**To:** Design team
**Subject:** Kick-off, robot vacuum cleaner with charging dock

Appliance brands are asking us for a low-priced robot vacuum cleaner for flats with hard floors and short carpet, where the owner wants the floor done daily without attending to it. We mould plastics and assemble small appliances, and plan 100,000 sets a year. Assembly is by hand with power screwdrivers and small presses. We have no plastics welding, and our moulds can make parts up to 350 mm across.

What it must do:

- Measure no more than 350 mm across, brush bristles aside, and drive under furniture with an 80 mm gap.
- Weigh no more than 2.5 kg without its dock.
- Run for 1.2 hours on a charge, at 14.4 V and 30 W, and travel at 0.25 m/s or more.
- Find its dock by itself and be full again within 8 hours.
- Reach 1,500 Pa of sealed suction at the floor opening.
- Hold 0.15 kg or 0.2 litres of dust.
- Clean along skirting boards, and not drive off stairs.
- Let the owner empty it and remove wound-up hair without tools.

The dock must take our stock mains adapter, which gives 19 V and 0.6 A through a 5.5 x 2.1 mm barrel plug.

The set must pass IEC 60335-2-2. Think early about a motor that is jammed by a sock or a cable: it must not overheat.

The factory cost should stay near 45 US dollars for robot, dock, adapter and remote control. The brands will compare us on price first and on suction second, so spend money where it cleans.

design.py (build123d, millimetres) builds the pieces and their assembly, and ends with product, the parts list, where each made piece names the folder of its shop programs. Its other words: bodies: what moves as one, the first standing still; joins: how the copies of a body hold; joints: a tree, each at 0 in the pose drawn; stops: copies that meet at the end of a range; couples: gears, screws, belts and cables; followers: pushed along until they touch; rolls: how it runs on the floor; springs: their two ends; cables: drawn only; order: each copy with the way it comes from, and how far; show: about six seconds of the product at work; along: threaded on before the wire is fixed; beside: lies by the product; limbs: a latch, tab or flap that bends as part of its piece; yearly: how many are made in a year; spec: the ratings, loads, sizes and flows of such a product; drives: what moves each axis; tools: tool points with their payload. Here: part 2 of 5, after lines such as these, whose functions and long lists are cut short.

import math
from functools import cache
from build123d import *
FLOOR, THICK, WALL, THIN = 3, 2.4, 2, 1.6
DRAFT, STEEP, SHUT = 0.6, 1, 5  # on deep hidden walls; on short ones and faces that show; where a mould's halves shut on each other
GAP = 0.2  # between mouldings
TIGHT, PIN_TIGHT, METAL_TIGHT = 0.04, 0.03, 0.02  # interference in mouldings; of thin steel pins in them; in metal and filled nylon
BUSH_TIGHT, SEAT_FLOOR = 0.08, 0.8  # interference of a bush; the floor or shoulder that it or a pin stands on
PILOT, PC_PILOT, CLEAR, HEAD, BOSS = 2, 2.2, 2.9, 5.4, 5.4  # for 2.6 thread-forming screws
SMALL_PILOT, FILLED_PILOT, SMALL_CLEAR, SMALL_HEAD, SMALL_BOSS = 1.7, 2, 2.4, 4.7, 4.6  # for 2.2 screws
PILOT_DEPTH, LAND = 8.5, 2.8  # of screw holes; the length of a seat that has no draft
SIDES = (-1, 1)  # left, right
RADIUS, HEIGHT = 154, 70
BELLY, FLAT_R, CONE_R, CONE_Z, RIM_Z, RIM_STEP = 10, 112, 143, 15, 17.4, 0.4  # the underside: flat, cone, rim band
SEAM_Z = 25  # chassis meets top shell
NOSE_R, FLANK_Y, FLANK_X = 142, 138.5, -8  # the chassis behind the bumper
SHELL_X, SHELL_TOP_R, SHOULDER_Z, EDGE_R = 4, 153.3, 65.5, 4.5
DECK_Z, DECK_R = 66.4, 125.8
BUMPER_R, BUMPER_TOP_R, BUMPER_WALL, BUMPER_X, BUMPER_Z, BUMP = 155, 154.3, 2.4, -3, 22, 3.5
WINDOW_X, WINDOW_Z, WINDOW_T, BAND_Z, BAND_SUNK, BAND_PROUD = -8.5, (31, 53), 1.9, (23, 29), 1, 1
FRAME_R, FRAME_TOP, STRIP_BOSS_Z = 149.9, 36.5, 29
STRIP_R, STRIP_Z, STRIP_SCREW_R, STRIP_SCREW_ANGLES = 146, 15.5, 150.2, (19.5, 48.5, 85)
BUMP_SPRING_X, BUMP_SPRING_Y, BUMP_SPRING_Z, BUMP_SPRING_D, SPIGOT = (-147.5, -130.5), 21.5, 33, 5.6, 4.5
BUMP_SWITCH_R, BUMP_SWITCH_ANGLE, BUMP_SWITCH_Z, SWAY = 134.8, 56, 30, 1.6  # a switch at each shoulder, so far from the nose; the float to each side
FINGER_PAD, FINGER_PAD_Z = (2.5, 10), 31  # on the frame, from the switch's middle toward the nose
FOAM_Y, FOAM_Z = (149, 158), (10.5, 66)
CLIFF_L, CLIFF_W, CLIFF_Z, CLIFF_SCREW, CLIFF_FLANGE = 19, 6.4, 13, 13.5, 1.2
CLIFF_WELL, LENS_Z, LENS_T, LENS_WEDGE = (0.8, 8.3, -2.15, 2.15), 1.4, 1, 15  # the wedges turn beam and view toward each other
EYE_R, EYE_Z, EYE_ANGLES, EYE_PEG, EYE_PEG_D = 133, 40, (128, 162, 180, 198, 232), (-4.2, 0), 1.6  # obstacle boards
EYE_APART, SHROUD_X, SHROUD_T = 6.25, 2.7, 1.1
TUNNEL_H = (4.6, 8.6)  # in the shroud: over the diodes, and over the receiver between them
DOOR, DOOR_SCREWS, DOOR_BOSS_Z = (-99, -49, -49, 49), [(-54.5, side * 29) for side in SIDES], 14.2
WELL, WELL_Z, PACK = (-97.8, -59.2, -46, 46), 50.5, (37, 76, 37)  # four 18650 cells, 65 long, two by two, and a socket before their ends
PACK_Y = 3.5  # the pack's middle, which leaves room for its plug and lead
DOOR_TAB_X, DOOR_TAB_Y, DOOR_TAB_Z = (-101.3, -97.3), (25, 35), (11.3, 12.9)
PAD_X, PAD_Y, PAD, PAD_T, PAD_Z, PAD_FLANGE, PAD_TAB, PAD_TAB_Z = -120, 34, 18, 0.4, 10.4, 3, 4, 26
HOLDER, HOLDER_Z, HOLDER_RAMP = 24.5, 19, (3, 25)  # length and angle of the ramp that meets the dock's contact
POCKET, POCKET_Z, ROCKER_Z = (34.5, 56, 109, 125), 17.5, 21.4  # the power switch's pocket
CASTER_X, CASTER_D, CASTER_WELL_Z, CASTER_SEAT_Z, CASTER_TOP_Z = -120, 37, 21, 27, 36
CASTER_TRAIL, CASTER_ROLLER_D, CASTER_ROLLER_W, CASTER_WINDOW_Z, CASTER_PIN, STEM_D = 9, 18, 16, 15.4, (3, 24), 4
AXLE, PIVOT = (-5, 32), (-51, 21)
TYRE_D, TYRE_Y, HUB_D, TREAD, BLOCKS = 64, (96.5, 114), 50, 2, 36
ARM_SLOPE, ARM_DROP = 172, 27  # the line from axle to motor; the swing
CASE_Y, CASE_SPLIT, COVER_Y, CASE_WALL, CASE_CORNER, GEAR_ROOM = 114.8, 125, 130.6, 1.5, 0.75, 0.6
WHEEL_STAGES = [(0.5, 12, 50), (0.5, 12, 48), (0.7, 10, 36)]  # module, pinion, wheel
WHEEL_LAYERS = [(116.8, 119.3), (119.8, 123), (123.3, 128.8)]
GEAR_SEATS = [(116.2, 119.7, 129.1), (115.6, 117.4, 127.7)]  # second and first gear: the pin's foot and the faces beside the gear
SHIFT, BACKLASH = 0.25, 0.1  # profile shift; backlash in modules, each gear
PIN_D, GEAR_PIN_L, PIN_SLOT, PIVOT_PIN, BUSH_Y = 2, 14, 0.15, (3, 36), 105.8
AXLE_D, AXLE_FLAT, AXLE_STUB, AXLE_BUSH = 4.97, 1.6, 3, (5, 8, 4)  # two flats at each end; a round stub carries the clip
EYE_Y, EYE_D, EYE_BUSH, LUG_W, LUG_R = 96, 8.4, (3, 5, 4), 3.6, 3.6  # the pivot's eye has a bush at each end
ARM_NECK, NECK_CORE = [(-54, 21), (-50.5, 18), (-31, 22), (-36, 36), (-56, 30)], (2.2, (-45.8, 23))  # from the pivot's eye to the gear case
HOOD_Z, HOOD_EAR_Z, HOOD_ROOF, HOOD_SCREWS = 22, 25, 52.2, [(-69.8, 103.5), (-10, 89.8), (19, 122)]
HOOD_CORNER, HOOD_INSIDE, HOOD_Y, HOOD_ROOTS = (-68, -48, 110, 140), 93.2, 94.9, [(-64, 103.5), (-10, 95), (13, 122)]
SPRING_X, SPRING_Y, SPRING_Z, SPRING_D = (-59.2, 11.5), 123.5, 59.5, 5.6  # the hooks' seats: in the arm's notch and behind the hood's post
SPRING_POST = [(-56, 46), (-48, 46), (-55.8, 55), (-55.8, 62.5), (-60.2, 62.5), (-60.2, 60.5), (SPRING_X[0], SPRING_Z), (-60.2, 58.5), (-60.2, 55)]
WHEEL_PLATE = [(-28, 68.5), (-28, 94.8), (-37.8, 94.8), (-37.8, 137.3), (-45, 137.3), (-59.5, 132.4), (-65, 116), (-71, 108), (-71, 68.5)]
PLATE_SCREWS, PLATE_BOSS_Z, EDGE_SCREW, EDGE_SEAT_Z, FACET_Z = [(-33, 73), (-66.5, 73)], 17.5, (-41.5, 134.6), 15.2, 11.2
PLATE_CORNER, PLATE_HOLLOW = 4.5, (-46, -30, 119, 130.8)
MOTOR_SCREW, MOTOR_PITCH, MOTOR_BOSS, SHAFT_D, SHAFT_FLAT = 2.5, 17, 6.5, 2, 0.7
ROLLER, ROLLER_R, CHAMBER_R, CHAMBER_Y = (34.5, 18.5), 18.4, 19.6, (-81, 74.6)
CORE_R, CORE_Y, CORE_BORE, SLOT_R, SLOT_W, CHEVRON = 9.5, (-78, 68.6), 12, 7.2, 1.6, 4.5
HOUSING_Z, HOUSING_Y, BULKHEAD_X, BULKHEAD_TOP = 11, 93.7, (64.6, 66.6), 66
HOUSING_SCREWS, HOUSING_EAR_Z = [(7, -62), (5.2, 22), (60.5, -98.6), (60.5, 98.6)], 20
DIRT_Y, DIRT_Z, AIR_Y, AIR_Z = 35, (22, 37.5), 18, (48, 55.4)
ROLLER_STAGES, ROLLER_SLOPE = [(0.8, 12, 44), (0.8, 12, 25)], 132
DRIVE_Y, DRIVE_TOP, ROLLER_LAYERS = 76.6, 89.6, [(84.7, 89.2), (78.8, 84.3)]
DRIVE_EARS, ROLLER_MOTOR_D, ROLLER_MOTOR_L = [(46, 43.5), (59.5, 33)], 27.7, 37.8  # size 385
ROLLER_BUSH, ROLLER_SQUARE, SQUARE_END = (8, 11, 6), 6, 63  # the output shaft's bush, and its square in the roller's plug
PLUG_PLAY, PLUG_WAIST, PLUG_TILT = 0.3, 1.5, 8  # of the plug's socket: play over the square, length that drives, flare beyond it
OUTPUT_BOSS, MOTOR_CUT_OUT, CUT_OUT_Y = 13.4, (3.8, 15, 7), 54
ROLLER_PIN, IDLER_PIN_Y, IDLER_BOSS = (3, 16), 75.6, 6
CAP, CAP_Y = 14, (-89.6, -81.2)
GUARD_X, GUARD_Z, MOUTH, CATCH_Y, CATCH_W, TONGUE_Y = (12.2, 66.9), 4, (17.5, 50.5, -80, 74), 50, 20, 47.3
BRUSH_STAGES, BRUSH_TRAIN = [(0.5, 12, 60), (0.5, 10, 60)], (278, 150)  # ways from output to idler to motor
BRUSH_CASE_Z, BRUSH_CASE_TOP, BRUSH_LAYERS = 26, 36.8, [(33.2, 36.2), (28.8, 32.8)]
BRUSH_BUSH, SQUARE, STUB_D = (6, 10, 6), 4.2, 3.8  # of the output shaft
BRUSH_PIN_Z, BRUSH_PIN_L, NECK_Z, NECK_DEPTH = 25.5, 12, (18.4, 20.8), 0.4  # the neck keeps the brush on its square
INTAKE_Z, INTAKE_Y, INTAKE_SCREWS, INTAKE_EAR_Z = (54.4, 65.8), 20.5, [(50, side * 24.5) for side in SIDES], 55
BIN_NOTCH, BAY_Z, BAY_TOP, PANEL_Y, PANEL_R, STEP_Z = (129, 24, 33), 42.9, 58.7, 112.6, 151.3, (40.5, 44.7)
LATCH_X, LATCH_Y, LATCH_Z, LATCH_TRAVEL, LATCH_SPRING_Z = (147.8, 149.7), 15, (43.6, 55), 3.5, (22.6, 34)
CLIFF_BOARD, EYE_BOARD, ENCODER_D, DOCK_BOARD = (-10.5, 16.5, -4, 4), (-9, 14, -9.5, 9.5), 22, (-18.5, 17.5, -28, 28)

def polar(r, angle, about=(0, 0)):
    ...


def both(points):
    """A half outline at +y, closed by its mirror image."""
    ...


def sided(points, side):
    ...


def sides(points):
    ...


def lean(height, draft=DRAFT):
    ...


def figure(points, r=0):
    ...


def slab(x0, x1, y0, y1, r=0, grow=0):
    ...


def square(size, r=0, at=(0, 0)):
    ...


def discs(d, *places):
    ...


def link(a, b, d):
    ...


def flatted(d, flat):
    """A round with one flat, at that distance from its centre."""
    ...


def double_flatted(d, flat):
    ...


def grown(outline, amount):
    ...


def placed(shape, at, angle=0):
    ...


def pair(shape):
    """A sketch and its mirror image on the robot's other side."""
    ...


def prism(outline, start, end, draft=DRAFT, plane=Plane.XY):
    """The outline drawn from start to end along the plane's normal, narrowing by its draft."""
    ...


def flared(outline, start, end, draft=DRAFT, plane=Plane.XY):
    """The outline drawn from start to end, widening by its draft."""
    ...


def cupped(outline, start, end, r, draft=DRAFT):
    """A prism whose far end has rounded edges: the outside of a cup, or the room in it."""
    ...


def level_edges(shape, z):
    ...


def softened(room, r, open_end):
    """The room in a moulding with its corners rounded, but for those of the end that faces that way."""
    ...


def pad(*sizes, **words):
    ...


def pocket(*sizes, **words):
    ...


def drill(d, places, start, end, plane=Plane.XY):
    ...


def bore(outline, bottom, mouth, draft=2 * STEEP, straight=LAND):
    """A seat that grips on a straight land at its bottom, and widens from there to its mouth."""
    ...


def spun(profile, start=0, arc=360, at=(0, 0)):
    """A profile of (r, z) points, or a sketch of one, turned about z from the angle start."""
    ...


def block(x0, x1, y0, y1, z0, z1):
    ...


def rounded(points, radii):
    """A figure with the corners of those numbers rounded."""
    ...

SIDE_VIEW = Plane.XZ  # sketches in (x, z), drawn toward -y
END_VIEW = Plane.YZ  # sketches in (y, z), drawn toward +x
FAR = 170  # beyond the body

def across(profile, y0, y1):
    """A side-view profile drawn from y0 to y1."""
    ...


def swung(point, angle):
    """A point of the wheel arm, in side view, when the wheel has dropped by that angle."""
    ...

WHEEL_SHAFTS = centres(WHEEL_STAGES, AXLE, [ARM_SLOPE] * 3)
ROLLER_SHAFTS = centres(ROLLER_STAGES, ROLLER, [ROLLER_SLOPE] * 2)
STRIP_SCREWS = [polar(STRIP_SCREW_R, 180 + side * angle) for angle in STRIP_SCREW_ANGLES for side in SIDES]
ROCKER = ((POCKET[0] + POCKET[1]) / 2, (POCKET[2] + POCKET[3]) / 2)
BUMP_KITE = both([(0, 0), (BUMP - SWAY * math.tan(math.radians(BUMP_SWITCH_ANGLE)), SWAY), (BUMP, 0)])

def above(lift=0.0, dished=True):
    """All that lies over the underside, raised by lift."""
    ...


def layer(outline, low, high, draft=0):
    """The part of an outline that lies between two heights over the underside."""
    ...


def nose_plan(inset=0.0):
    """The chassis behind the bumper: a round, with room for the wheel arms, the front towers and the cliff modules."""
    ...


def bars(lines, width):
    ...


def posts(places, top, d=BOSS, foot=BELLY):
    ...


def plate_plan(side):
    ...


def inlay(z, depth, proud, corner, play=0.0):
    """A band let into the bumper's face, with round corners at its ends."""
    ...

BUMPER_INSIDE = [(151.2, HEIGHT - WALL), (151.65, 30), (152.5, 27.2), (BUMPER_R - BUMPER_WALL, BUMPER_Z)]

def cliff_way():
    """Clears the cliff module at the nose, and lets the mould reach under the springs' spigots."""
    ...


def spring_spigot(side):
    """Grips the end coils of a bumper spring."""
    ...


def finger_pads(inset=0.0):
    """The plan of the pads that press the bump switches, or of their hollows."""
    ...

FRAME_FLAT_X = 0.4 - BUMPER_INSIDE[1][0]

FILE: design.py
def make_bumper_frame():
    """Lines the bumper's lower edge, and carries its screw bosses, the springs' spigots and a pad for each switch."""
    half = BUMP_SPRING_D / 2 + 0.6
    with BuildPart() as frame:
        pad((discs(2 * BUMPER_R) - discs(2 * FRAME_R)) & slab(-FAR, BUMPER_X - 2, -FAR, FAR), BUMPER_Z, FRAME_TOP, STEEP)
        pad(bars([((x, y), (1.03 * x, 1.03 * y)) for x, y in STRIP_SCREWS], SMALL_BOSS), BUMPER_Z, STRIP_BOSS_Z + 1.8, STEEP)
        pad(pair(slab(-FAR, BUMP_SPRING_X[0] + 0.03, BUMP_SPRING_Y - half, BUMP_SPRING_Y + half)), BUMPER_INSIDE[1][1], FRAME_TOP, 0.5)
        pad(finger_pads() - finger_pads(THIN), FINGER_PAD_Z, FRAME_TOP, 0.5)
        add([spring_spigot(side) for side in SIDES])
        add(spun([(0, BUMPER_Z), *reversed(BUMPER_INSIDE), (0, BUMPER_INSIDE[0][1])]), mode=Mode.INTERSECT)
        add(cliff_way(), mode=Mode.SUBTRACT)
        add(flared(slab(-FAR, FRAME_FLAT_X, -FRAME_R, FRAME_R), BUMPER_INSIDE[1][1], FRAME_TOP), mode=Mode.SUBTRACT)  # a flat for the gate
        pocket(discs(SMALL_PILOT, *STRIP_SCREWS), BUMPER_Z, STRIP_BOSS_Z, STEEP)
    return frame.part


def make_bumper_window():
    return inlay(WINDOW_Z, WINDOW_T, 0, 2.5, 0.05)


def make_bumper_band():
    return inlay(BAND_Z, BAND_SUNK, BAND_PROUD, 1.5, 0.05)


def strip_plan():
    """What is cut from the strip: the way that the chassis takes when the bumper is pushed in, and all behind the bumper's ends."""
    flanks = sides([((BUMP_KITE[1][0] + BUMP) / 2, SWAY / 2)])
    swept = nose_plan(-0.6) + [placed(nose_plan(-0.6), (-x, y)) for x, y in BUMP_KITE[1:] + flanks]
    return swept + figure(both([(FAR, FAR), (BUMPER_X, FAR), (BUMPER_X, BUMPER_R - 1.6), (FLANK_X - BUMP, FLANK_Y)]))


def make_bumper_strip():
    outer, floor = BUMPER_R - 0.6, STRIP_Z + WALL
    section = [(STRIP_R, STRIP_Z), (outer - 2, STRIP_Z), (outer - 0.1, STRIP_Z + 1.5), (outer, BUMPER_Z), (outer - THIN, BUMPER_Z), (outer - THIN - 0.2, floor), (STRIP_R, floor)]
    with BuildPart() as strip:
        add(spun(rounded(section, {5: THIN / 2}), 90, 180))
        pad(discs(SMALL_HEAD + 2.6, *STRIP_SCREWS), STRIP_Z + 1.6, BUMPER_Z, STEEP)
        for start, arc in ((96, 8), (162, 8), (190, 8), (256, 8)):  # skids
            add(spun([(STRIP_R + 0.5, STRIP_Z + 1), (STRIP_R + 0.8, STRIP_Z - 0.8), (outer - 3, STRIP_Z - 0.8), (outer - 1, STRIP_Z + 1)], start, arc))
        pocket(strip_plan(), BUMPER_Z, STRIP_Z - 1)
        pocket(discs(SMALL_HEAD, *STRIP_SCREWS), STRIP_Z - 1, BUMPER_Z - THIN)
        drill(SMALL_CLEAR, STRIP_SCREWS, STRIP_Z, BUMPER_Z)
    return strip.part


def make_transit_block():
    low, top = FOAM_Z
    with BuildPart() as foam:
        pad(figure([(FOAM_Y[0], top), (FOAM_Y[0], SEAM_Z + 0.5), (RADIUS, SEAM_Z + 0.5), (RADIUS, low), (FOAM_Y[1], low), (FOAM_Y[1], top)], 1), 0, SHELL_X - BUMPER_X, 0)
    return foam.part


def make_battery_door():
    with BuildPart() as door:
        pad(slab(*DOOR, r=3.8, grow=-GAP), BELLY, BELLY + WALL, 0)
        pad(discs(HEAD + 2.6, *DOOR_SCREWS), BELLY + WALL, DOOR_BOSS_Z, 0)
        pad(pair(slab(*DOOR_TAB_X, *DOOR_TAB_Y)), *DOOR_TAB_Z, 0)  # tabs that carry the front edge
        ribs = pair(slab(WELL[0] + 3, WELL[1] - 3, PACK[1] / 2 + 0.5, PACK[1] / 2 + 1.9))
        pad(placed(ribs, (0, PACK_Y)), BELLY + WALL, BELLY + 10, STEEP)  # locate the pack
        pocket(pair(link((-73, 43), (-70, 43), 3)), BELLY, BELLY + 0.8, 0)  # nail nicks
        drill(HEAD, DOOR_SCREWS, BELLY, DOOR_BOSS_Z - THIN)
        drill(CLEAR, DOOR_SCREWS, BELLY, DOOR_BOSS_Z)
    return door.part


def make_battery_pad():
    with BuildPart() as foam:
        pad(slab(-15, 15, -28, 28, 2), 0, 2, 0)
    return foam.part


def make_charging_pad():
    half, rise = PAD / 2, PAD_TAB_Z - PAD_Z
    outer = rounded([(-half, rise), (-half, 0), (half, 0), (half, rise)], {1: 2 * PAD_T, 2: 2 * PAD_T})
    inner = rounded([(PAD_T - half, rise + 1), (PAD_T - half, PAD_T), (half - PAD_T, PAD_T), (half - PAD_T, rise + 1)], {1: PAD_T, 2: PAD_T})
    with BuildPart() as contact:
        pad(outer - inner, -half, half, 0, END_VIEW)
        for side in SIDES:  # the flanges narrow to solder tabs
            pocket(slab(side * PAD_TAB / 2, side * PAD, PAD_FLANGE, PAD + 1), -PAD, PAD, 0, SIDE_VIEW)
    return contact.part


def holder_ramp():
    """Takes the front edge off a pad holder, so that it rides onto the dock's contact."""
    foot = (HOLDER_RAMP[0] - HOLDER / 2, PAD_T)
    ahead = polar(2 * HOLDER_RAMP[0], 180 - HOLDER_RAMP[1], foot)
    return across(figure([foot, ahead, (ahead[0], PAD_T)]), -HOLDER / 2 - 2, HOLDER / 2 + 2)


def make_pad_holder():
    face = PAD_T
    top = HOLDER_Z - PAD_Z
    with BuildPart() as holder:
        pad(square(HOLDER, 2.3), face, top, STEEP)
        add(holder_ramp(), mode=Mode.SUBTRACT)
        pocket(slab(-9.5, 10, -7.4, 7.4, 1), top, face + THIN, STEEP)
        pad(discs(SMALL_BOSS), face + THIN, top, DRAFT)
        drill(SMALL_PILOT, [(0, 0)], top, face + THIN)
        add(make_charging_pad(), mode=Mode.SUBTRACT)
    return holder.part


CLIFF_H = SEAM_Z - CLIFF_Z + CLIFF_FLANGE


def make_cliff_holder():
    """Opaque, with a well each for emitter and receiver, so that light passes between them only by way of the floor."""
    top = CLIFF_H - CLIFF_FLANGE
    with BuildPart() as holder:
        pad(slab(-CLIFF_L / 2, CLIFF_L / 2, -CLIFF_W / 2, CLIFF_W / 2), top, 0.6, DRAFT)
        pad(slab(-CLIFF_L / 2 - 1, CLIFF_SCREW + 3, -4, 4, 3), top, CLIFF_H, 0)
        for angle in (0, 180):
            pocket(placed(slab(*CLIFF_WELL), (0, 0), angle), CLIFF_H, LENS_Z, DRAFT)
            pocket(placed(slab(*CLIFF_WELL, grow=-0.55), (0, 0), angle), 0.6, LENS_Z, 0)  # leaves a ledge for the lens
        drill(SMALL_CLEAR, [(CLIFF_SCREW, 0)], top, CLIFF_H)
    return holder.part


def make_cliff_lens():
    inset = lean(CLIFF_H - LENS_Z) + 0.12
    x0, x1, half = CLIFF_WELL[0] + inset, CLIFF_WELL[1] - inset, CLIFF_WELL[3] - inset
    with BuildPart() as lens:
        add(across(figure([(x0, 0), (x1, 0), (x1, LENS_T), (x0, LENS_T + lean(x1 - x0, LENS_WEDGE))]), -half, half))
    return lens.part


def ahead_of(x):
    """Leans the front of a sensor's hood back from its foot, where the mould's halves shut across its openings."""
    return across(figure([(x, 0), (x + 2, 0), (x + 2, HEIGHT), (x - lean(HEIGHT, SHUT), HEIGHT)]), -FAR, FAR)


def shroud_tunnels():
    back, front, (near, far) = SHROUD_X + SHROUD_T, EYE_BOARD[1] + 1, (EYE_APART - 2.2, EYE_APART + 2.2)
    plans = pair(slab(back, front, near, far, 0.7)), slab(back, front, SHROUD_T - near, near - SHROUD_T, 0.7)
    return [cupped(plan, 0, height, SHROUD_T / 2) for plan, height in zip(plans, TUNNEL_H)]


def make_sensor_shroud():
    front, half, middle, tail = EYE_BOARD[1], EYE_BOARD[3], EYE_APART - 2.2, EYE_PEG[0] - 1.7
    (low, high), inside, outside = (h + SHROUD_T for h in TUNNEL_H), SHROUD_T / 2, 1.5 * SHROUD_T
    flank = [(half, 0), (half - lean(low), low), (middle - lean(low), low), (middle - lean(high), high)]
    end_view = rounded([*flank, *[(-y, z) for y, z in reversed(flank)]], {**dict.fromkeys((1, 3, 4, 6), outside), 2: inside, 5: inside})
    behind = rounded([(tail, SHROUD_T), (SHROUD_X + lean(SHROUD_T), SHROUD_T), (SHROUD_X + lean(high + 1), high + 1), (tail, high + 1)], {1: inside})
    with BuildPart() as shroud:
        pad(end_view, tail, front, 0, END_VIEW)
        add([across(behind, -FAR, FAR), ahead_of(front)], mode=Mode.SUBTRACT)
        add(flared(pair(slab(tail - 1, SHROUD_X, 2.6, half + 1)), 0, 2 * SHROUD_T), mode=Mode.SUBTRACT)  # leaves a foot for the screw and the peg
        add(shroud_tunnels(), mode=Mode.SUBTRACT)
        drill(SMALL_CLEAR, [(0, 0)], 0, SHROUD_T)
        drill(EYE_PEG_D + 0.1, [EYE_PEG], 0, SHROUD_T)
    return shroud.part


def make_switch_cover():
    with BuildPart() as cover:
        pad(placed(slab(*POCKET, r=1.8, grow=-GAP), (-ROCKER[0], -ROCKER[1])), 0, 1, 0)
    return cover.part


def make_caster_swivel():
    r, low, top = CASTER_D / 2, 5, CASTER_WELL_Z - 0.6
    axle = (CASTER_TRAIL, CASTER_ROLLER_D / 2)
    pin_d, pin_l = CASTER_PIN
    room = CASTER_ROLLER_D / 2 + 0.7

    def arch(radius, y):
        foot = radius + lean(axle[1], STEEP)
        side = discs(2 * radius, axle) + figure([(axle[0] - radius, axle[1]), (axle[0] - foot, 0), (axle[0] + foot, 0), (axle[0] + radius, axle[1])])
        return across(side, -r, r) & prism(slab(-r, 2 * r, -y, y), 0, CASTER_SEAT_Z)

    def bowl(inset, height):
        return spun(rounded([(0, low + inset), (r - inset - lean(height - low), low + inset), (r - inset, height), (0, height)], {1: 7 - inset}), 180)

    with BuildPart() as swivel:
        add(bowl(0, top))
        add(bowl(THIN, top + 0.1), mode=Mode.SUBTRACT)
        add((arch(room + THIN, CASTER_ROLLER_W / 2 + 0.5 + THIN) + prism(slab(axle[0] - 3.4, axle[0] + 3.4, -r, r), 0, axle[1] + 3)) & bowl(0.8, top))
        pad(discs(8), low + 1, CASTER_SEAT_Z)
        pocket(discs(4.6), low, CASTER_SEAT_Z - 10.6)
        add(softened(arch(room, CASTER_ROLLER_W / 2 + 0.5), THIN / 2, (0, 0, -1)), mode=Mode.SUBTRACT)
        window = slab(-CASTER_ROLLER_W / 2 - 0.3, CASTER_ROLLER_W / 2 + 0.3, 0, CASTER_WINDOW_Z, THIN / 2)
        pocket(window, axle[0], r, 0, END_VIEW)  # the wall ends square over the roller
        keyhole = discs(pin_d, axle) + figure([(axle[0] - 1.3, axle[1]), (axle[0] + 1.3, axle[1]), (axle[0] + 1.3, axle[1] - 1.5), (axle[0] + 2.6, 0), (axle[0] - 2.6, 0), (axle[0] - 1.3, axle[1] - 1.5)])
        add(across(keyhole, -pin_l / 2 - GAP, pin_l / 2 + GAP), mode=Mode.SUBTRACT)
        drill(STEM_D - TIGHT, [(0, 0)], CASTER_SEAT_Z, CASTER_SEAT_Z - 8)
    return swivel.part


def make_caster_roller():
    r, half, hole = CASTER_ROLLER_D / 2, CASTER_ROLLER_W / 2, CASTER_PIN[0] / 2 + 0.1
    with BuildPart() as roller:
        with BuildSketch(Plane.XZ):
            with BuildLine():
                Polyline((r - 1.6, half), (hole, half), (hole, -half), (r - 1.6, -half))
                ThreePointArc((r - 1.6, -half), (r, 0), (r - 1.6, half))
            make_face()
        revolve(axis=Axis.Z)
        for side in SIDES:  # cored from both ends
            add(spun([(hole + 1.8, side * half), (r - 3.2, side * half), (r - 3.4, side), (hole + 2, side)]), mode=Mode.SUBTRACT)
    return roller.part


STEM_GROOVE, AXLE_GROOVE, CLIP_T = 3.2, 2.3, 0.6  # DIN 6799 3.2 and 2.3
STEM_CLIP = CASTER_TOP_Z - CASTER_SEAT_Z + 8 + GAP
STEM_L = STEM_CLIP + 2.2


def grooved_pin(d, length, groove_d, groove_at, stub=None):
    """The profile of a pin with chamfered ends and a groove for an E-clip, which may lie on a thinner stub."""
    r, tip, g, end = d / 2, (stub or d) / 2, groove_d / 2, groove_at + CLIP_T + 0.05
    shoulder = [(tip, end), (tip, end + 0.1), (r - 0.3, end + 0.1), (r, end + 0.4)] if stub else [(r, end)]
    return [(0, 0), (tip - 0.3, 0), (tip, 0.3), (tip, groove_at), (g, groove_at), (g, end), *shoulder, (r, length - 0.3), (r - 0.3, length), (0, length)]


def make_caster_stem():
    with BuildPart() as stem:
        add(spun(grooved_pin(STEM_D, STEM_L, STEM_GROOVE, STEM_CLIP)))  # knurled where the swivel grips it
    return stem.part


# ---------------------------------------------------------------- Gears and their cases


def tip_r(module, count, shift):
    return module * (count / 2 + 0.95 + shift)


def teeth(module, count, shift):
    """An involute spur gear of 20 degrees with a tooth on +x."""
    pressure = math.radians(20)
    base, tip, root = module * count / 2 * math.cos(pressure), tip_r(module, count, shift), module * (count / 2 - 1.25 + shift)

    def half(r):
        roll = math.acos(min(base / r, 1))
        return math.degrees((math.pi / 2 + 2 * shift * math.tan(pressure) - BACKLASH) / count + math.tan(pressure) - pressure - math.tan(roll) + roll)

    foot = base if base > root + 0.1 * module else root
    flank, step, edges = [foot, (foot + tip) / 2, tip], 360 / count, []
    for k in range(count):
        rising, falling = ([polar(r, k * step + way * half(r)) for r in flank] for way in SIDES)
        edges += [Edge.make_three_point_arc(*rising), Edge.make_line(rising[-1], falling[-1]), Edge.make_three_point_arc(*reversed(falling))]
        gap = [falling[0], polar(root, k * step + half(root)), polar(root, (k + 1) * step - half(root)), polar(foot, (k + 1) * step - half(foot))]
        gap = gap if foot > root else gap[1:3]
        edges += [Edge.make_line(a, b) for a, b in zip(gap, gap[1:])]
    return Sketch([Face(Wire(edges))])


def pinion_teeth(stage):
    return teeth(stage[0], stage[1], SHIFT)


def wheel_teeth(stage):
    return teeth(stage[0], stage[2], -SHIFT)


def wheel_r(stage):
    return tip_r(stage[0], stage[2], -SHIFT)


def spur_wheel(stage, z0, z1, hub=0):
    """A wheel whose web is thinned from the face at z1."""
    web = discs(2 * wheel_r(stage) - 4.4 * stage[0] - 3.2)
    pad(wheel_teeth(stage), z0, z1, 0)
    pocket(web - discs(hub) if hub else web, z1, z0 + math.copysign(2, z1 - z0), 0)


def phases(stages, shafts, start=0):
    """The angle of a tooth on each shaft, from output to motor, at which all are in mesh."""
    angles = [start]
    for (module, pinion, wheel), a, b in zip(reversed(stages), shafts, shafts[1:]):
        way = math.degrees(math.atan2(b[1] - a[1], b[0] - a[0]))
        angles.append((way + 180 - (180 - wheel * (way - angles[-1])) / pinion) % (360 / pinion))
    return angles


def pinion(stage, hole, flat, width):
    with BuildPart() as gear:
        pad(pinion_teeth(stage), 0, width, 0)
        pocket(flatted(hole, flat), 0, width, 0)
    return gear.part


def make_motor_pinion():
    return pinion(WHEEL_STAGES[0], SHAFT_D - TIGHT, SHAFT_FLAT, 3.1)


def make_roller_pinion():
    return pinion(ROLLER_STAGES[0], 2.3 - METAL_TIGHT, 0.85, 6)


GATE_HUB, THRUST_D = 7.6, 4.4  # a gear's gate lies on its hub, outside the boss that it runs against and 0.5 clear of what it passes


def make_first_gear():
    (a0, a1), (b0, b1), (c0, c1) = [(low - CASE_Y, high - CASE_Y) for low, high in WHEEL_LAYERS]
    with BuildPart() as gear:
        spur_wheel(WHEEL_STAGES[0], a1, a0, GATE_HUB)
        pocket(discs(4.4), a0, GEAR_SEATS[1][1] - CASE_Y + 0.1, 0)
        pad(pinion_teeth(WHEEL_STAGES[1]), a1, b1 + 0.1, 0)
        pad(discs(4.4), b1, GEAR_SEATS[1][2] - CASE_Y - 0.1, STEEP)
        drill(PIN_D + 0.1, [(0, 0)], 0, c1 + 1)
    return gear.part


def make_second_gear():
    (a0, a1), (b0, b1), (c0, c1) = [(low - CASE_Y, high - CASE_Y) for low, high in WHEEL_LAYERS]
    with BuildPart() as gear:
        spur_wheel(WHEEL_STAGES[1], b1, b0, GATE_HUB)
        pad(pinion_teeth(WHEEL_STAGES[2]), b1, c1 + 0.1, 0)
        drill(PIN_D + 0.1, [(0, 0)], 0, c1 + 1)
    return gear.part


def make_axle_gear():
    c0, c1 = (y - CASE_Y for y in WHEEL_LAYERS[2])
    seat, hub_end = double_flatted(AXLE_D - TIGHT, AXLE_FLAT), CASE_WALL + 0.1
    with BuildPart() as gear:
        spur_wheel(WHEEL_STAGES[2], c0, c1, 9)
        pad(discs(7.2), c0, hub_end, DRAFT)
        pocket(seat, 0, c1, 0)
        add([flared(seat, end + way * 0.3, end, 45) for end, way in ((hub_end, 1), (c1, -1))], mode=Mode.SUBTRACT)  # lead-ins
    return gear.part


def make_roller_idler():
    (b0, b1), (a0, a1) = [(low - DRIVE_Y, high - DRIVE_Y) for low, high in ROLLER_LAYERS]
    with BuildPart() as gear:
        spur_wheel(ROLLER_STAGES[0], b0, b1, 7)
        pad(pinion_teeth(ROLLER_STAGES[1]), b0, a0 + 0.1, 0)
        pad(discs(6), b1, b1 + 0.2, 0)
        drill(ROLLER_PIN[0] + 0.1, [(0, 0)], 0, b1 + 1)
    return gear.part


def make_roller_gear():
    a0, a1, journal_end, end = (y - DRIVE_Y for y in (*ROLLER_LAYERS[1], CORE_Y[1] + PLUG_FLANGE + FELT_T, SQUARE_END))
    with BuildPart() as gear:
        spur_wheel(ROLLER_STAGES[1], a0, a1, 8.5)
        pad(discs(10), a0, a0 - 0.3, 0)
        pad(discs(ROLLER_BUSH[0] - 0.06), a0 - 0.3, journal_end, 0)
        pad(square(ROLLER_SQUARE, 0.8), journal_end, end + 0.5, 0)
        pad(square(ROLLER_SQUARE, 0.8), end + 0.5, end, 30)
        pocket(discs(4.6), a1, journal_end + 1.5, STEEP)
        pocket(discs(3), journal_end + 1.5, end + 2, STEEP)
    return gear.part


def make_brush_idler():
    (b0, b1), (a0, a1) = [(low - BRUSH_CASE_Z, high - BRUSH_CASE_Z) for low, high in BRUSH_LAYERS]
    with BuildPart() as gear:
        spur_wheel(BRUSH_STAGES[0], b0, b1, GATE_HUB)
        pad(pinion_teeth(BRUSH_STAGES[1]), b0, a0 - 0.2, 0)
        pad(discs(3.9), a0, CASE_WALL + 0.1, 0)
        drill(PIN_D + 0.1, [(0, 0)], 0, b1 + 1)
    return gear.part


def necks(zero, depth, half):
    """Grooves across two faces of the side brush's square, or the beads that lie in them, with ramps of 45 degrees."""
    low, high, x, ramp = NECK_Z[0] - zero, NECK_Z[1] - zero, SQUARE / 2, depth + 0.15
    groove_side = [(x + 0.15, low), (x + 0.15, high), (x + 0.15 - ramp, high - ramp), (x + 0.15 - ramp, low + ramp)]
    return [across(figure(groove_side), -half, half).rotate(Axis.Z, angle) for angle in (0, 180)]


def make_brush_gear():
    a0, a1, stub, square_at = (z - BRUSH_CASE_Z for z in (*BRUSH_LAYERS[1], BRUSH_CASE_TOP + THIN - 0.15, BRUSH_BUSH_Z - 0.1))
    with BuildPart() as gear:
        spur_wheel(BRUSH_STAGES[1], a0, a1, 6)
        pad(discs(8.5), a0, a0 - 0.2, 0)
        pad(discs(STUB_D), a1, stub, STEEP)  # runs in the cover, and bears on the motor's face when the brush is pushed on
        pad(discs(BRUSH_BUSH[0] - 0.06), a0 - 0.2, a0 - 0.2 - LAND, 0)
        pad(discs(BRUSH_BUSH[0] - 0.06), a0 - 0.2 - LAND, square_at, STEEP)
        pad(square(SQUARE, 0.4), square_at, -12.5)
        pocket(discs(2.3), stub, square_at + 1, STEEP)
        add(necks(BRUSH_CASE_Z, NECK_DEPTH, SQUARE), mode=Mode.SUBTRACT)
    return gear.part


def beside(a, b, along, off):
    """The point so far along the line from a to b, and so far to its left."""
    way = math.degrees(math.atan2(b[1] - a[1], b[0] - a[0]))
    return polar(off, way + 90, polar(along, way, a))


def motor_screws(shafts, pitch=MOTOR_PITCH):
    return [beside(shafts[-1], shafts[-2], 0, side * pitch / 2) for side in SIDES]


def lobes(circles, grow=0.0):
    with BuildSketch() as outline:
        for at, r in circles:
            add(discs(2 * (r + grow), at))
    return outline.sketch


def gear_lobes(stages, shafts):
    return [(at, wheel_r(stage) + GEAR_ROOM) for stage, at in zip(reversed(stages), shafts)]


def lobed(circles, grow, start, end, mode=Mode.ADD, corner=0.0):
    """The wall round a row of gears, or the room in it."""
    for at, r in circles:
        outline = discs(2 * (r + grow), at)
        add(cupped(outline, start, end, corner) if corner else prism(outline, start, end), mode=mode)


def gear_room(circles, stages, start, end):
    """The room in a gear case: its corners are round at the wheels, and square at the heads of the motor's screws."""
    lobed(circles[:len(stages)], 0, start, end, Mode.SUBTRACT, CASE_CORNER)
    lobed(circles[len(stages):], 0, start, end, Mode.SUBTRACT)


# ---------------------------------------------------------------- Wheel modules; the left one in (x, z, -y)

ARM_LOBES = [*gear_lobes(WHEEL_STAGES, WHEEL_SHAFTS), (WHEEL_SHAFTS[-1], 4.6), *[(at, 3) for at in motor_screws(WHEEL_SHAFTS)],
             *[(beside(WHEEL_SHAFTS[-1], WHEEL_SHAFTS[-2], 1.5, side * 5), 3.6) for side in SIDES]]
ARM_SCREWS = [beside(AXLE, WHEEL_SHAFTS[1], along, off) for along, off in ((8.4, 15), (8.4, -15), (23.5, 15.2))]

def make_left_gear_case():
    floor, bush_d, (eye_bush_d, eye_bush_l) = CASE_Y + CASE_WALL, AXLE_BUSH[1], EYE_BUSH[1:]
    lug = CASE_SPLIT - 3
    with BuildPart() as case:
        lobed(ARM_LOBES, CASE_WALL, CASE_SPLIT, CASE_Y)
        pad(discs(SMALL_BOSS + 1.6, *ARM_SCREWS), CASE_SPLIT, CASE_SPLIT - PILOT_DEPTH, STEEP)
        pad(discs(bush_d + 3.6, AXLE), CASE_Y, BUSH_Y, STEEP)
        pad(discs(EYE_D, PIVOT), CASE_SPLIT, EYE_Y)
        pad(figure(ARM_NECK), CASE_SPLIT, CASE_Y)
        pocket(discs(*NECK_CORE), CASE_SPLIT, lug - WALL - THIN, STEEP)
        pad(figure(SPRING_POST), lug, CASE_SPLIT, 0)
        pad(slab(AXLE[0] - 2, AXLE[0] + 3, AXLE[1], HOOD_ROOF), CASE_SPLIT, CASE_Y)  # carries the robot's weight
        gear_room(ARM_LOBES, WHEEL_STAGES, CASE_SPLIT, floor)
        bore(discs(bush_d - BUSH_TIGHT, AXLE), BUSH_Y + 4, BUSH_Y)
        bore(discs(bush_d - BUSH_TIGHT, AXLE), floor - 4, floor)
        pocket(discs(bush_d - 1.6, AXLE), BUSH_Y + 4, floor, 2 * STEEP)
        bore(discs(eye_bush_d - TIGHT, PIVOT), EYE_Y + eye_bush_l, EYE_Y)
        bore(discs(eye_bush_d - TIGHT, PIVOT), CASE_SPLIT - eye_bush_l, CASE_SPLIT)
        pocket(discs(eye_bush_d - 0.8, PIVOT), CASE_SPLIT - eye_bush_l, EYE_Y + eye_bush_l, STEEP)
        for at, (foot, low, high) in zip(WHEEL_SHAFTS[1:3], GEAR_SEATS):  # blind seats for the gears' pins
            pad(discs(3.9, at), floor, low)
            drill(PIN_D - METAL_TIGHT, [at], foot, low)
        drill(MOTOR_BOSS, WHEEL_SHAFTS[3:], CASE_Y, floor)
        drill(MOTOR_SCREW + 0.3, motor_screws(WHEEL_SHAFTS), CASE_Y, floor)
        pocket(discs(FILLED_PILOT, *ARM_SCREWS), CASE_SPLIT, CASE_SPLIT - PILOT_DEPTH + 1.4, STEEP)
    return case.part


def make_left_gear_cover():
    ceiling = COVER_Y - CASE_WALL
    with BuildPart() as cover:
        lobed(ARM_LOBES, CASE_WALL, CASE_SPLIT, COVER_Y)
        pad(discs(SMALL_HEAD + 2.3, *ARM_SCREWS), CASE_SPLIT, COVER_Y)
        lobed(ARM_LOBES, 0, CASE_SPLIT, ceiling, Mode.SUBTRACT, CASE_CORNER)
        drill(11, [AXLE], ceiling, ceiling + GAP)  # clears the axle gear's gate
        for at, (foot, low, high) in zip(WHEEL_SHAFTS[1:3], GEAR_SEATS):  # blind seats that trap the pins
            end = foot + GEAR_PIN_L + 0.1
            pad(discs(4.4, at), high, end + SEAT_FLOOR, 0)
            drill(PIN_D + 0.05, [at], high, end)
        # The pin that sits deeper in the case has a slot along the line to the other: it clocks the cover and bears the teeth's force
        (foot, low, high), ends = GEAR_SEATS[0], [polar(side * PIN_SLOT, ARM_SLOPE, WHEEL_SHAFTS[1]) for side in SIDES]
        pocket(link(*ends, PIN_D + 0.05), high, foot + GEAR_PIN_L + 0.1, 0)
        pocket(discs(SMALL_HEAD, *ARM_SCREWS), COVER_Y, CASE_SPLIT + THIN)
        drill(SMALL_CLEAR, ARM_SCREWS, CASE_SPLIT, COVER_Y)
    return cover.part


def mirrored(piece):
    with BuildPart() as other:
        add(piece)
        mirror(about=Plane.XZ, mode=Mode.REPLACE)
    return other.part


def make_right_gear_case():
    return mirrored(make_left_gear_case())


def make_right_gear_cover():
    return mirrored(make_left_gear_cover())


AXLE_L, AXLE_CLIP, AXLE_ROUND = WHEEL_LAYERS[2][1] - TYRE_Y[0], 1, (BUSH_Y - GAP - TYRE_Y[0], CASE_Y + CASE_WALL + 0.1 - TYRE_Y[0])
AXLE_KNURL = (23, 31)  # a diamond knurl keeps the gear on the axle when the nylon swells


def make_axle():
    with BuildPart() as axle:
        add(spun(grooved_pin(AXLE_D, AXLE_L, AXLE_GROOVE, AXLE_CLIP, AXLE_STUB), 90))
        for z0, z1 in ((0, AXLE_ROUND[0]), (AXLE_ROUND[1], AXLE_L)):  # flats for wheel and gear, which pass clear of the stub
            for side in SIDES:
                pocket(slab(side * AXLE_FLAT, side * AXLE_D, -AXLE_D, AXLE_D), z0, z1, 0)
    return axle.part


TYRE_W = TYRE_Y[1] - TYRE_Y[0]


@cache
def make_wheel_hub():
    r, middle, boss = HUB_D / 2, TYRE_W / 2, AXLE_ROUND[0]
    edge = r - lean(middle, STEEP)
    with BuildPart() as hub:
        section = [(0, 0), (edge, 0), (r, middle), (edge, TYRE_W), (edge - WALL, TYRE_W), (edge - WALL - 0.3, THICK), (10.2, THICK), (10, 3.8), (4.6, 3.8), (4.5, boss), (0, boss)]
        add(spun(rounded(section, dict.fromkeys((5, 8), WALL / 2)), 30))
        for k in range(3):
            pad(placed(slab(-r + 1, r - 1, -0.7, 0.7), (0, 0), 60 * k), THICK, boss - 0.6, STEEP)
        for k in range(6):  # keys for the tyre
            pad(placed(slab(r - 1, r + 1, -4, 4), (0, 0), 60 * k), middle - 1, middle + 1, 0)
        drill(16, [(0, 0)], 0, AXLE_CLIP + CLIP_T + 0.05)
        pocket(double_flatted(AXLE_D - METAL_TIGHT, AXLE_FLAT), 0, boss, 0)
    return hub.part


def make_tyre():
    r, middle, step = TYRE_D / 2, TYRE_W / 2, 360 / BLOCKS
    base, half = r - TREAD, 0.23 * step
    with BuildPart() as tyre:
        add(spun([(HUB_D / 2 - 1, 0), (base - 0.2, 0), (base, middle), (base - 0.2, TYRE_W), (HUB_D / 2 - 1, TYRE_W)], half + 0.1))
        for start, end, turn in ((middle - 1, 0, 0), (middle + 1, TYRE_W, step / 2)):  # two staggered rows of blocks
            row = figure([polar(base - 1, -half), polar(r, -half), polar(r, half), polar(base - 1, half)])
            pad(Sketch([placed(row, (0, 0), turn + k * step).face() for k in range(BLOCKS)]), start, end, DRAFT)
        add(make_wheel_hub(), mode=Mode.SUBTRACT)
    return tyre.part


PLATE_FLAT_Y = WHEEL_PLATE[0][1] + 0.5


def wheel_plate(side):
    """Closes the chassis under a wheel's motor and carries the arm's pivot."""
    outline, screws = grown(plate_plan(side), -GAP), sided(PLATE_SCREWS, side)
    edge_screw = sided([EDGE_SCREW], side)
    lug = discs(2 * LUG_R, PIVOT) + figure([(PIVOT[0] - LUG_R, PIVOT[1]), (PIVOT[0] - LUG_R - 0.3, BELLY), (PIVOT[0] + LUG_R + 0.3, BELLY), (PIVOT[0] + LUG_R, PIVOT[1])])
    with BuildPart() as plate:
        for y in (EYE_Y - GAP - LUG_W, CASE_SPLIT + GAP):
            pad(slab(PIVOT[0] - 5, PIVOT[0] + 5, side * y, side * (y + LUG_W)), BELLY, SEAM_Z + 1)
        add(across(lug, -FAR, FAR), mode=Mode.INTERSECT)
        pad(discs(HEAD + 2.5, *screws), BELLY, PLATE_BOSS_Z)
        add(above(1), mode=Mode.INTERSECT)
        add(layer(outline, 0, WALL))
        add(prism(slab(-60, -30, side * 104, side * 133, 3), FACET_Z + 4, FACET_Z, 25) & prism(outline, 0, SEAM_Z, 0) - above(1))  # room for the gear case
        pocket(slab(*PLATE_HOLLOW[:2], *[side * y for y in PLATE_HOLLOW[2:]]), SEAM_Z, FACET_Z + WALL, 0)
        pocket(discs(HEAD, *screws), BELLY - 1, PLATE_BOSS_Z - THIN)
        drill(CLEAR, screws, BELLY, PLATE_BOSS_Z)
        drill(SMALL_HEAD + 1.2, edge_screw, BELLY, EDGE_SEAT_Z)
        drill(SMALL_CLEAR, edge_screw, BELLY, SEAM_Z)
        drill(PIVOT_PIN[0] - METAL_TIGHT, [PIVOT], -FAR, FAR, SIDE_VIEW)
        pocket(slab(-FAR, FAR, -PLATE_FLAT_Y, PLATE_FLAT_Y), BELLY, SEAM_Z, 0)  # the inner edge stands back for the gate
    return plate.part


def make_left_wheel_plate():
    return wheel_plate(-1)


def make_right_wheel_plate():
    return wheel_plate(1)


HOOD_PLAN = [(13, HOOD_Y), (13, 132), (-58.8, 132), (-64.2, 115.6), (-64.2, HOOD_Y)]
HOOD_ARCH = [(30, 0), (29.6, 45), (10, 64.7), (-20, 64.7), (-33, 52), (-34, 0)]
HOOD_TOP, MOTOR_GATE = HOOD_ROOF + THICK, (-65.5, -28.1)


def hood_room(grow):
    """Over the tyre, and over the gear case; the outside is so much larger."""
    arched = across(grown(rounded(HOOD_ARCH, {1: 22, 2: 22, 3: 22}), grow), 0, FAR)
    with BuildPart() as room:
        for cell in (prism(slab(-40, 30, HOOD_Y, 117, grow=grow), HOOD_Z, HEIGHT) & arched, prism(grown(figure(HOOD_PLAN), grow), HOOD_Z, HOOD_ROOF + grow)):
            add(cell if grow else softened(cell, THICK / 2, (0, 0, -1)))
    return room.part


def motor_gate():
    return prism(slab(*MOTOR_GATE, 90, 99), HOOD_Z, HOOD_ROOF - 0.6, SHUT)


def make_right_wheel_hood():
    heel, knee, head = (swung(point, ARM_DROP) for point in SPRING_POST[1:4])
    slot_end = max(a[0] + (b[0] - a[0]) * (z - a[1]) / (b[1] - a[1]) for a, b, z in ((heel, knee, HOOD_ROOF), (knee, head, HOOD_TOP)))
    anchor = SPRING_X[1]
    with BuildPart() as hood:
        add(hood_room(THICK) & prism(slab(-FAR, FAR, HOOD_INSIDE, FAR), HOOD_Z, DECK_Z - 0.1))
        for (x, y), root in zip(HOOD_SCREWS, HOOD_ROOTS):
            pad(link((x, y), root, 7), HOOD_Z, HOOD_EAR_Z, 0)
        pad(discs(3.6, (anchor - 1.75, SPRING_Y)), HOOD_TOP, DECK_Z - 0.4)  # the top shell keeps the spring's hook on it
        add(hood_room(0), mode=Mode.SUBTRACT)
        add(motor_gate(), mode=Mode.SUBTRACT)
        pocket(slab(EDGE_SCREW[0] - 2.8, EDGE_SCREW[0] + 2.8, 130, 136), HOOD_Z, SEAM_Z + 0.4, 0)
        pocket(slab(SPRING_POST[4][0] - 0.5, slot_end, CASE_SPLIT - 3.6, CASE_SPLIT + 0.6), HOOD_ROOF - THICK, HOOD_TOP, 0)  # its end stops the wheel's drop
        drill(CLEAR, HOOD_SCREWS, HOOD_Z, HOOD_EAR_Z)
    return hood.part


def make_left_wheel_hood():
    return mirrored(make_right_wheel_hood())


def spring(d, wire, length):
    with BuildPart() as coil:
        pad(discs(d) - discs(d - 2 * wire), 0, length, 0)
    return coil.part


WHEEL_SPRING_WIRE, BUMP_SPRING_WIRE, LATCH_SPRING_WIRE, LATCH_SPRING_D = 0.65, 0.4, 0.4, 4.2


def make_wheel_spring():
    return spring(SPRING_D, WHEEL_SPRING_WIRE, SPRING_X[1] - SPRING_X[0])


def make_bumper_spring():
    return spring(BUMP_SPRING_D, BUMP_SPRING_WIRE, BUMP_SPRING_X[1] - BUMP_SPRING_X[0])


def make_latch_spring():
    return spring(LATCH_SPRING_D, LATCH_SPRING_WIRE, LATCH_SPRING_Z[1] - LATCH_SPRING_Z[0])


# ---------------------------------------------------------------- Roller unit


def arch(r):
    x, z = ROLLER
    foot = r + lean(z - HOUSING_Z, STEEP)
    with BuildSketch() as profile:
        with BuildLine():
            Polyline((x - r, z), (x - foot, HOUSING_Z), (x + foot, HOUSING_Z), (x + r, z))
            ThreePointArc((x + r, z), (x, z + r), (x - r, z))
        make_face()
    return profile.sketch


@cache
def chamber():
    return softened(across(arch(CHAMBER_R), -FAR, FAR) & prism(slab(0, FAR, *CHAMBER_Y), HOUSING_Z, HEIGHT), HOUSING_WALL / 2, (0, 0, -1))


def dirt_way():
    return prism(slab(-DIRT_Y, DIRT_Y, *DIRT_Z, r=3), BULKHEAD_X[1], ROLLER[0], DRAFT, END_VIEW)


HOUSING_WALL, CAP_CORNER, CATCH_Z, CATCH_TOP, DECK_TOP = 2.2, 0.6, (15, 19), 22, 29.8


def tongue_notches():
    x = ROLLER[0] - CHAMBER_R
    return prism(pair(slab(x - HOUSING_WALL - 1, x + 1, TONGUE_Y - 5.3, TONGUE_Y + 5.3)), HOUSING_Z, BELLY + FLOOR + 3.5, SHUT)


def make_roller_housing():
    x, z = ROLLER
    outer, front, back = CHAMBER_R + HOUSING_WALL, *BULKHEAD_X
    left = CHAMBER_Y[0] - HOUSING_WALL
    with BuildPart() as housing:
        add(across(arch(outer) + slab(x, back, HOUSING_Z, DECK_TOP), -FAR, DRIVE_Y) & prism(slab(0, FAR, left, FAR), HOUSING_Z, HEIGHT))
        pad(slab(x, back + 2, -DIRT_Y - HOUSING_WALL, DIRT_Y + HOUSING_WALL), DECK_TOP - 1, DIRT_Z[1] + HOUSING_WALL)
        pad(slab(front - 0.3, back + 2, -HOUSING_Y, HOUSING_Y), HOUSING_Z, BAY_TOP)
        for level in (DECK_TOP, DIRT_Z[1] + HOUSING_WALL):  # the bulkhead's root
            fillet(level_edges(housing.part, level).filter_by_position(Axis.X, front - 0.5, front + 0.5), HOUSING_WALL / 2)
        pad(slab(front + 0.2, back + 2, -DIRT_Y + 8, DIRT_Y - 8), BAY_TOP, BULKHEAD_TOP)
        pad(slab(x - CAP / 2 - 2, x + CAP / 2 + 2, CAP_Y[0] - 2.2, left + 1), HOUSING_Z, z + CAP / 2 + HOUSING_WALL)
        on_end_wall = housing.edges().filter_by_position(Axis.Y, left - 0.1, left + 0.4)
        fillet(on_end_wall.filter_by_position(Axis.X, x - CAP, x + CAP).filter_by_position(Axis.Z, HOUSING_Z + 1, z + CAP), HOUSING_WALL / 2)
        for y in (-62, -48, 46, 58):  # ribs over the channel
            pad(slab(x, front + 1, y - 0.7, y + 0.7), DECK_TOP - 1, z + outer - 0.3)
        for ex, ez in DRIVE_EARS:
            r = BOSS / 2
            boss = rounded([(ex - r - 0.3, DECK_TOP - 1), (ex - r, ez + r), (ex + r, ez + r), (ex + r + 0.3, DECK_TOP - 1)], {1: r - 0.2, 2: r - 0.2})
            add(across(boss, 0, DRIVE_Y) & prism(slab(0, FAR, DRIVE_Y - PILOT_DEPTH - 1.4, FAR), HOUSING_Z + 10, HEIGHT))
        add(posts(INTAKE_SCREWS, INTAKE_EAR_Z, BOSS - 0.4, DIRT_Z[1] + 1))
        for ex, ey in HOUSING_SCREWS:
            root = (x - CHAMBER_R, ey) if ex < x else (ex + 1, math.copysign(HOUSING_Y - 2, ey))
            pad(link((ex, ey), root, 7), HOUSING_EAR_Z, HOUSING_EAR_Z + WALL, 0)
        add(block(back, FAR, -FAR, FAR, 0, HEIGHT), mode=Mode.SUBTRACT)
        # Channel, bearing pocket, and room for the guard's catches and tongues
        add(chamber(), mode=Mode.SUBTRACT)
        cap_room = prism(slab(x - CAP / 2 - GAP, x + CAP / 2 + GAP, CAP_Y[0] - 0.3, CHAMBER_Y[0] + 2), HOUSING_Z, z + CAP / 2)
        add(softened(cap_room, CAP_CORNER, (0, 0, -1)), mode=Mode.SUBTRACT)
        for y0, y1, top in ((CHAMBER_Y[0], -DIRT_Y - HOUSING_WALL, DECK_TOP), (-DIRT_Y, DIRT_Y, DIRT_Z[0]), (DIRT_Y + HOUSING_WALL, CHAMBER_Y[1], DECK_TOP)):
            add(cupped(slab(x + outer, front - 0.3, y0, y1, 1.4), HOUSING_Z, top - HOUSING_WALL, HOUSING_WALL / 2), mode=Mode.SUBTRACT)
        add(tongue_notches(), mode=Mode.SUBTRACT)
        # Ways through the bulkhead
        add(dirt_way(), mode=Mode.SUBTRACT)
        pocket(slab(-AIR_Y, AIR_Y, *AIR_Z, r=2), back, front - 0.5, 0, END_VIEW)
        for side in SIDES:
            pocket(slab(side * CATCH_Y - 6, side * CATCH_Y + 6, *CATCH_Z), back, front - 0.6, 0, END_VIEW)
        drill(OUTPUT_BOSS + GAP, [ROLLER], -DRIVE_Y, 1 - CHAMBER_Y[1], SIDE_VIEW)
        drill(IDLER_BOSS + GAP, ROLLER_SHAFTS[1:2], -DRIVE_Y, 1 - CHAMBER_Y[1], SIDE_VIEW)
        drill(PILOT, DRIVE_EARS, -DRIVE_Y, PILOT_DEPTH - DRIVE_Y, SIDE_VIEW)
        drill(PILOT, INTAKE_SCREWS, INTAKE_EAR_Z, INTAKE_EAR_Z - PILOT_DEPTH)
        drill(CLEAR, HOUSING_SCREWS, HOUSING_EAR_Z, HOUSING_EAR_Z + WALL)
    return housing.part


# The roller's gear case is drawn in (x, -z, y)
DRIVE_SHAFTS = sided(ROLLER_SHAFTS, -1)
DRIVE_LOBES = [*gear_lobes(ROLLER_STAGES, DRIVE_SHAFTS), (DRIVE_SHAFTS[-1], 11.2)]
DRIVE_SCREWS = [polar(21.6, 186, DRIVE_SHAFTS[1]), polar(21.6, -62, DRIVE_SHAFTS[1]), polar(14, 0, DRIVE_SHAFTS[0])]
DRIVE_FLOOR, ROLLER_MOTOR_PITCH = DRIVE_Y + 1.8, 16
ROLLER_BUSH_Y = DRIVE_FLOOR - ROLLER_BUSH[2]


def output_seat(at, bottom, bush_sizes):
    """The seat of an output bush, with a shoulder under it; the gear keeps it in."""
    inside, outside, length = bush_sizes
    bore(discs(outside - BUSH_TIGHT, at), bottom, bottom + length, DRAFT, 2)
    drill(inside + 1.4, [at], bottom, bottom - SEAT_FLOOR)


def drive_ear_plan():
    ears = sided(DRIVE_EARS, -1)
    return grown(figure([*ears, DRIVE_SHAFTS[1]]), 0.1) + link(*ears, 7) + link(ears[0], DRIVE_SHAFTS[1], 7) + link(ears[1], DRIVE_SHAFTS[1], 7)


def make_roller_gear_case():
    ears, thrust = sided(DRIVE_EARS, -1), ROLLER_LAYERS[1][0] - 0.1
    with BuildPart() as case:
        lobed(DRIVE_LOBES, CASE_WALL, DRIVE_TOP, DRIVE_Y)
        pad(discs(SMALL_BOSS + 0.4, *DRIVE_SCREWS), DRIVE_TOP, DRIVE_TOP - PILOT_DEPTH, STEEP)
        pad(drive_ear_plan(), DRIVE_Y, DRIVE_FLOOR, 0)
        pad(discs(OUTPUT_BOSS, DRIVE_SHAFTS[0]), DRIVE_Y, ROLLER_BUSH_Y - SEAT_FLOOR, STEEP)
        pad(discs(IDLER_BOSS, DRIVE_SHAFTS[1]), DRIVE_Y, IDLER_PIN_Y - SEAT_FLOOR, STEEP)  # clocks the case in the housing
        gear_room(DRIVE_LOBES, ROLLER_STAGES, DRIVE_TOP, DRIVE_FLOOR)
        pad(discs(THRUST_D + 0.4, DRIVE_SHAFTS[1]), DRIVE_FLOOR, thrust, 0)
        output_seat(DRIVE_SHAFTS[0], ROLLER_BUSH_Y, ROLLER_BUSH)
        drill(ROLLER_PIN[0] - TIGHT, DRIVE_SHAFTS[1:2], IDLER_PIN_Y, thrust)
        drill(10.1, DRIVE_SHAFTS[2:], DRIVE_Y, DRIVE_FLOOR)
        drill(MOTOR_SCREW + 0.3, motor_screws(DRIVE_SHAFTS, ROLLER_MOTOR_PITCH), DRIVE_Y, DRIVE_FLOOR)
        drill(CLEAR, ears, DRIVE_Y, DRIVE_FLOOR)
        pocket(discs(SMALL_PILOT, *DRIVE_SCREWS), DRIVE_TOP, DRIVE_TOP - PILOT_DEPTH + 1.4, STEEP)
    return case.part


def make_roller_gear_cover():
    pin_end = IDLER_PIN_Y + ROLLER_PIN[1] + 0.1
    with BuildPart() as cover:
        pad(lobes(DRIVE_LOBES, CASE_WALL) + discs(SMALL_BOSS + 1, *DRIVE_SCREWS), DRIVE_TOP, DRIVE_TOP + THIN, 0)
        pad(discs(IDLER_BOSS, DRIVE_SHAFTS[1]), DRIVE_TOP, pin_end + 1, 0)
        drill(ROLLER_PIN[0] + 0.05, DRIVE_SHAFTS[1:2], DRIVE_TOP, pin_end)
        drill(SMALL_CLEAR, DRIVE_SCREWS, DRIVE_TOP, DRIVE_TOP + THIN)
    return cover.part


CORE_MIDDLE, SPIGOT_L, KEY_W = sum(CORE_Y) / 2, 7, 2


def rod(r, y0, y1):
    return across(discs(2 * r), y0, y1)


def chevron(width, top, short=0.0):
    """A blade that stands on the roller's core as a flat V, along y and toward +z; its ends lead, and gather dirt to the middle."""
    line = [(-CHEVRON, CORE_Y[0]), (CHEVRON, CORE_MIDDLE), (-CHEVRON, CORE_Y[1])]
    with BuildPart() as blade:
        pad(figure([*[(x - width / 2, y) for x, y in line], *[(x + width / 2, y) for x, y in reversed(line)]]), 0, ROLLER_R + 1, 0)
        add(rod(top, CORE_Y[0] + short, CORE_Y[1] - short), mode=Mode.INTERSECT)
        add(rod(SLOT_R, -FAR, FAR), mode=Mode.SUBTRACT)
    return blade.part


def make_roller_core():
    with BuildPart() as core:
        add(rod(CORE_R, *CORE_Y))
        for k in range(4):
            add(chevron(SLOT_W - TIGHT, CORE_R + 1).rotate(Axis.Y, 90 * k), mode=Mode.SUBTRACT)
        for end, way in zip(CORE_Y, (1, -1)):  # cored from both ends, with a notch that keys each plug
            pocket(discs(CORE_BORE), -end, -CORE_MIDDLE, STEEP, SIDE_VIEW)
            pocket(slab(-KEY_W / 2, KEY_W / 2, end, end + way * 2.5), CORE_R, 4, 0)
    return core.part


def make_roller_fin():
    return chevron(SLOT_W, ROLLER_R - 0.3, 0.5)


def make_bristle_strip():
    tufts, pitch = 28, 5.2
    with BuildPart() as strip:
        add(chevron(SLOT_W, CORE_R + 1.6, 0.5))
        for k in range(tufts):
            y = (k - (tufts - 1) / 2) * pitch
            x = CHEVRON * (1 - 4 * abs(y) / (CORE_Y[1] - CORE_Y[0]))
            foot = Vector(x, 0, math.sqrt((CORE_R + 0.3) ** 2 - x * x))
            add(Solid.make_cone(0.6, 1.9, ROLLER_R - CORE_R - 0.4, Plane(foot + (0, y + CORE_MIDDLE, 0), z_dir=foot)))
    return strip.part


PLUG_FLANGE, FELT_T = 1.8, 1


def plug():
    """A flange on z = 0 with a keyed spigot toward -z."""
    pad(discs(24), 0, PLUG_FLANGE, 0)
    pad(discs(CORE_BORE - 0.06), 0, 0.2 - SPIGOT_L, STEEP)
    pad(slab(0, CORE_R - 0.2, 0.05 - KEY_W / 2, KEY_W / 2 - 0.05), 0, -2.4, 0)


def make_drive_plug():
    waist = square(ROLLER_SQUARE + PLUG_PLAY, 0.8)
    with BuildPart() as end:
        plug()
        # The socket drives at its waist and widens from there all round, so that the roller tilts out for cleaning however it has stopped
        bore(waist, 0, -SPIGOT_L, PLUG_TILT, PLUG_WAIST)
        add(flared(waist, 0, PLUG_FLANGE, PLUG_TILT), mode=Mode.SUBTRACT)
    return end.part


def make_idle_plug():
    with BuildPart() as end:
        plug()
        pocket(discs(CORE_BORE - 3) - discs(6), -SPIGOT_L, -0.5, 2 * STEEP)
        drill(ROLLER_PIN[0] - TIGHT, [(0, 0)], PLUG_FLANGE, 1.2 - SPIGOT_L)
    return end.part


def make_felt_washer():
    with BuildPart() as felt:
        pad(discs(14) - discs(ROLLER_BUSH[0] + 0.4), 0, FELT_T, 0)
    return felt.part


def make_bearing_cap():
    length = CAP_Y[1] - CAP_Y[0]
    with BuildPart() as cap:
        pad(square(CAP, 1.5), 0, length)
        pocket(square(CAP - 2.8, 0.6), length, 5.4)
        drill(6 - TIGHT, [(0, 0)], 0, 4)
        drill(4, [(0, 0)], 0, length)
    return cap.part


GUARD_TOP, GUARD_T, GUARD_CORNER, FINGER_TAB = HOUSING_Z - GAP, 1.7, 0.7, (62, 63.5, 8, 10.8)
CATCH = [(56.4, GUARD_Z), (57.2, CATCH_TOP), (61.8, CATCH_TOP), (62.4, CATCH_Z[1] - 0.6), (65, CATCH_Z[0] + 0.6), (65, CATCH_Z[0]), (63.6, CATCH_Z[0]), (63.5, 8),
         (62, 8), (60.6, CATCH_TOP - 1.4), (58.5, CATCH_TOP - 1.4), (57.9, GUARD_Z)]


def catch_plan(y, half):
    return prism(slab(0, FAR, y - half, y + half), GUARD_Z, SEAM_Z, SHUT)
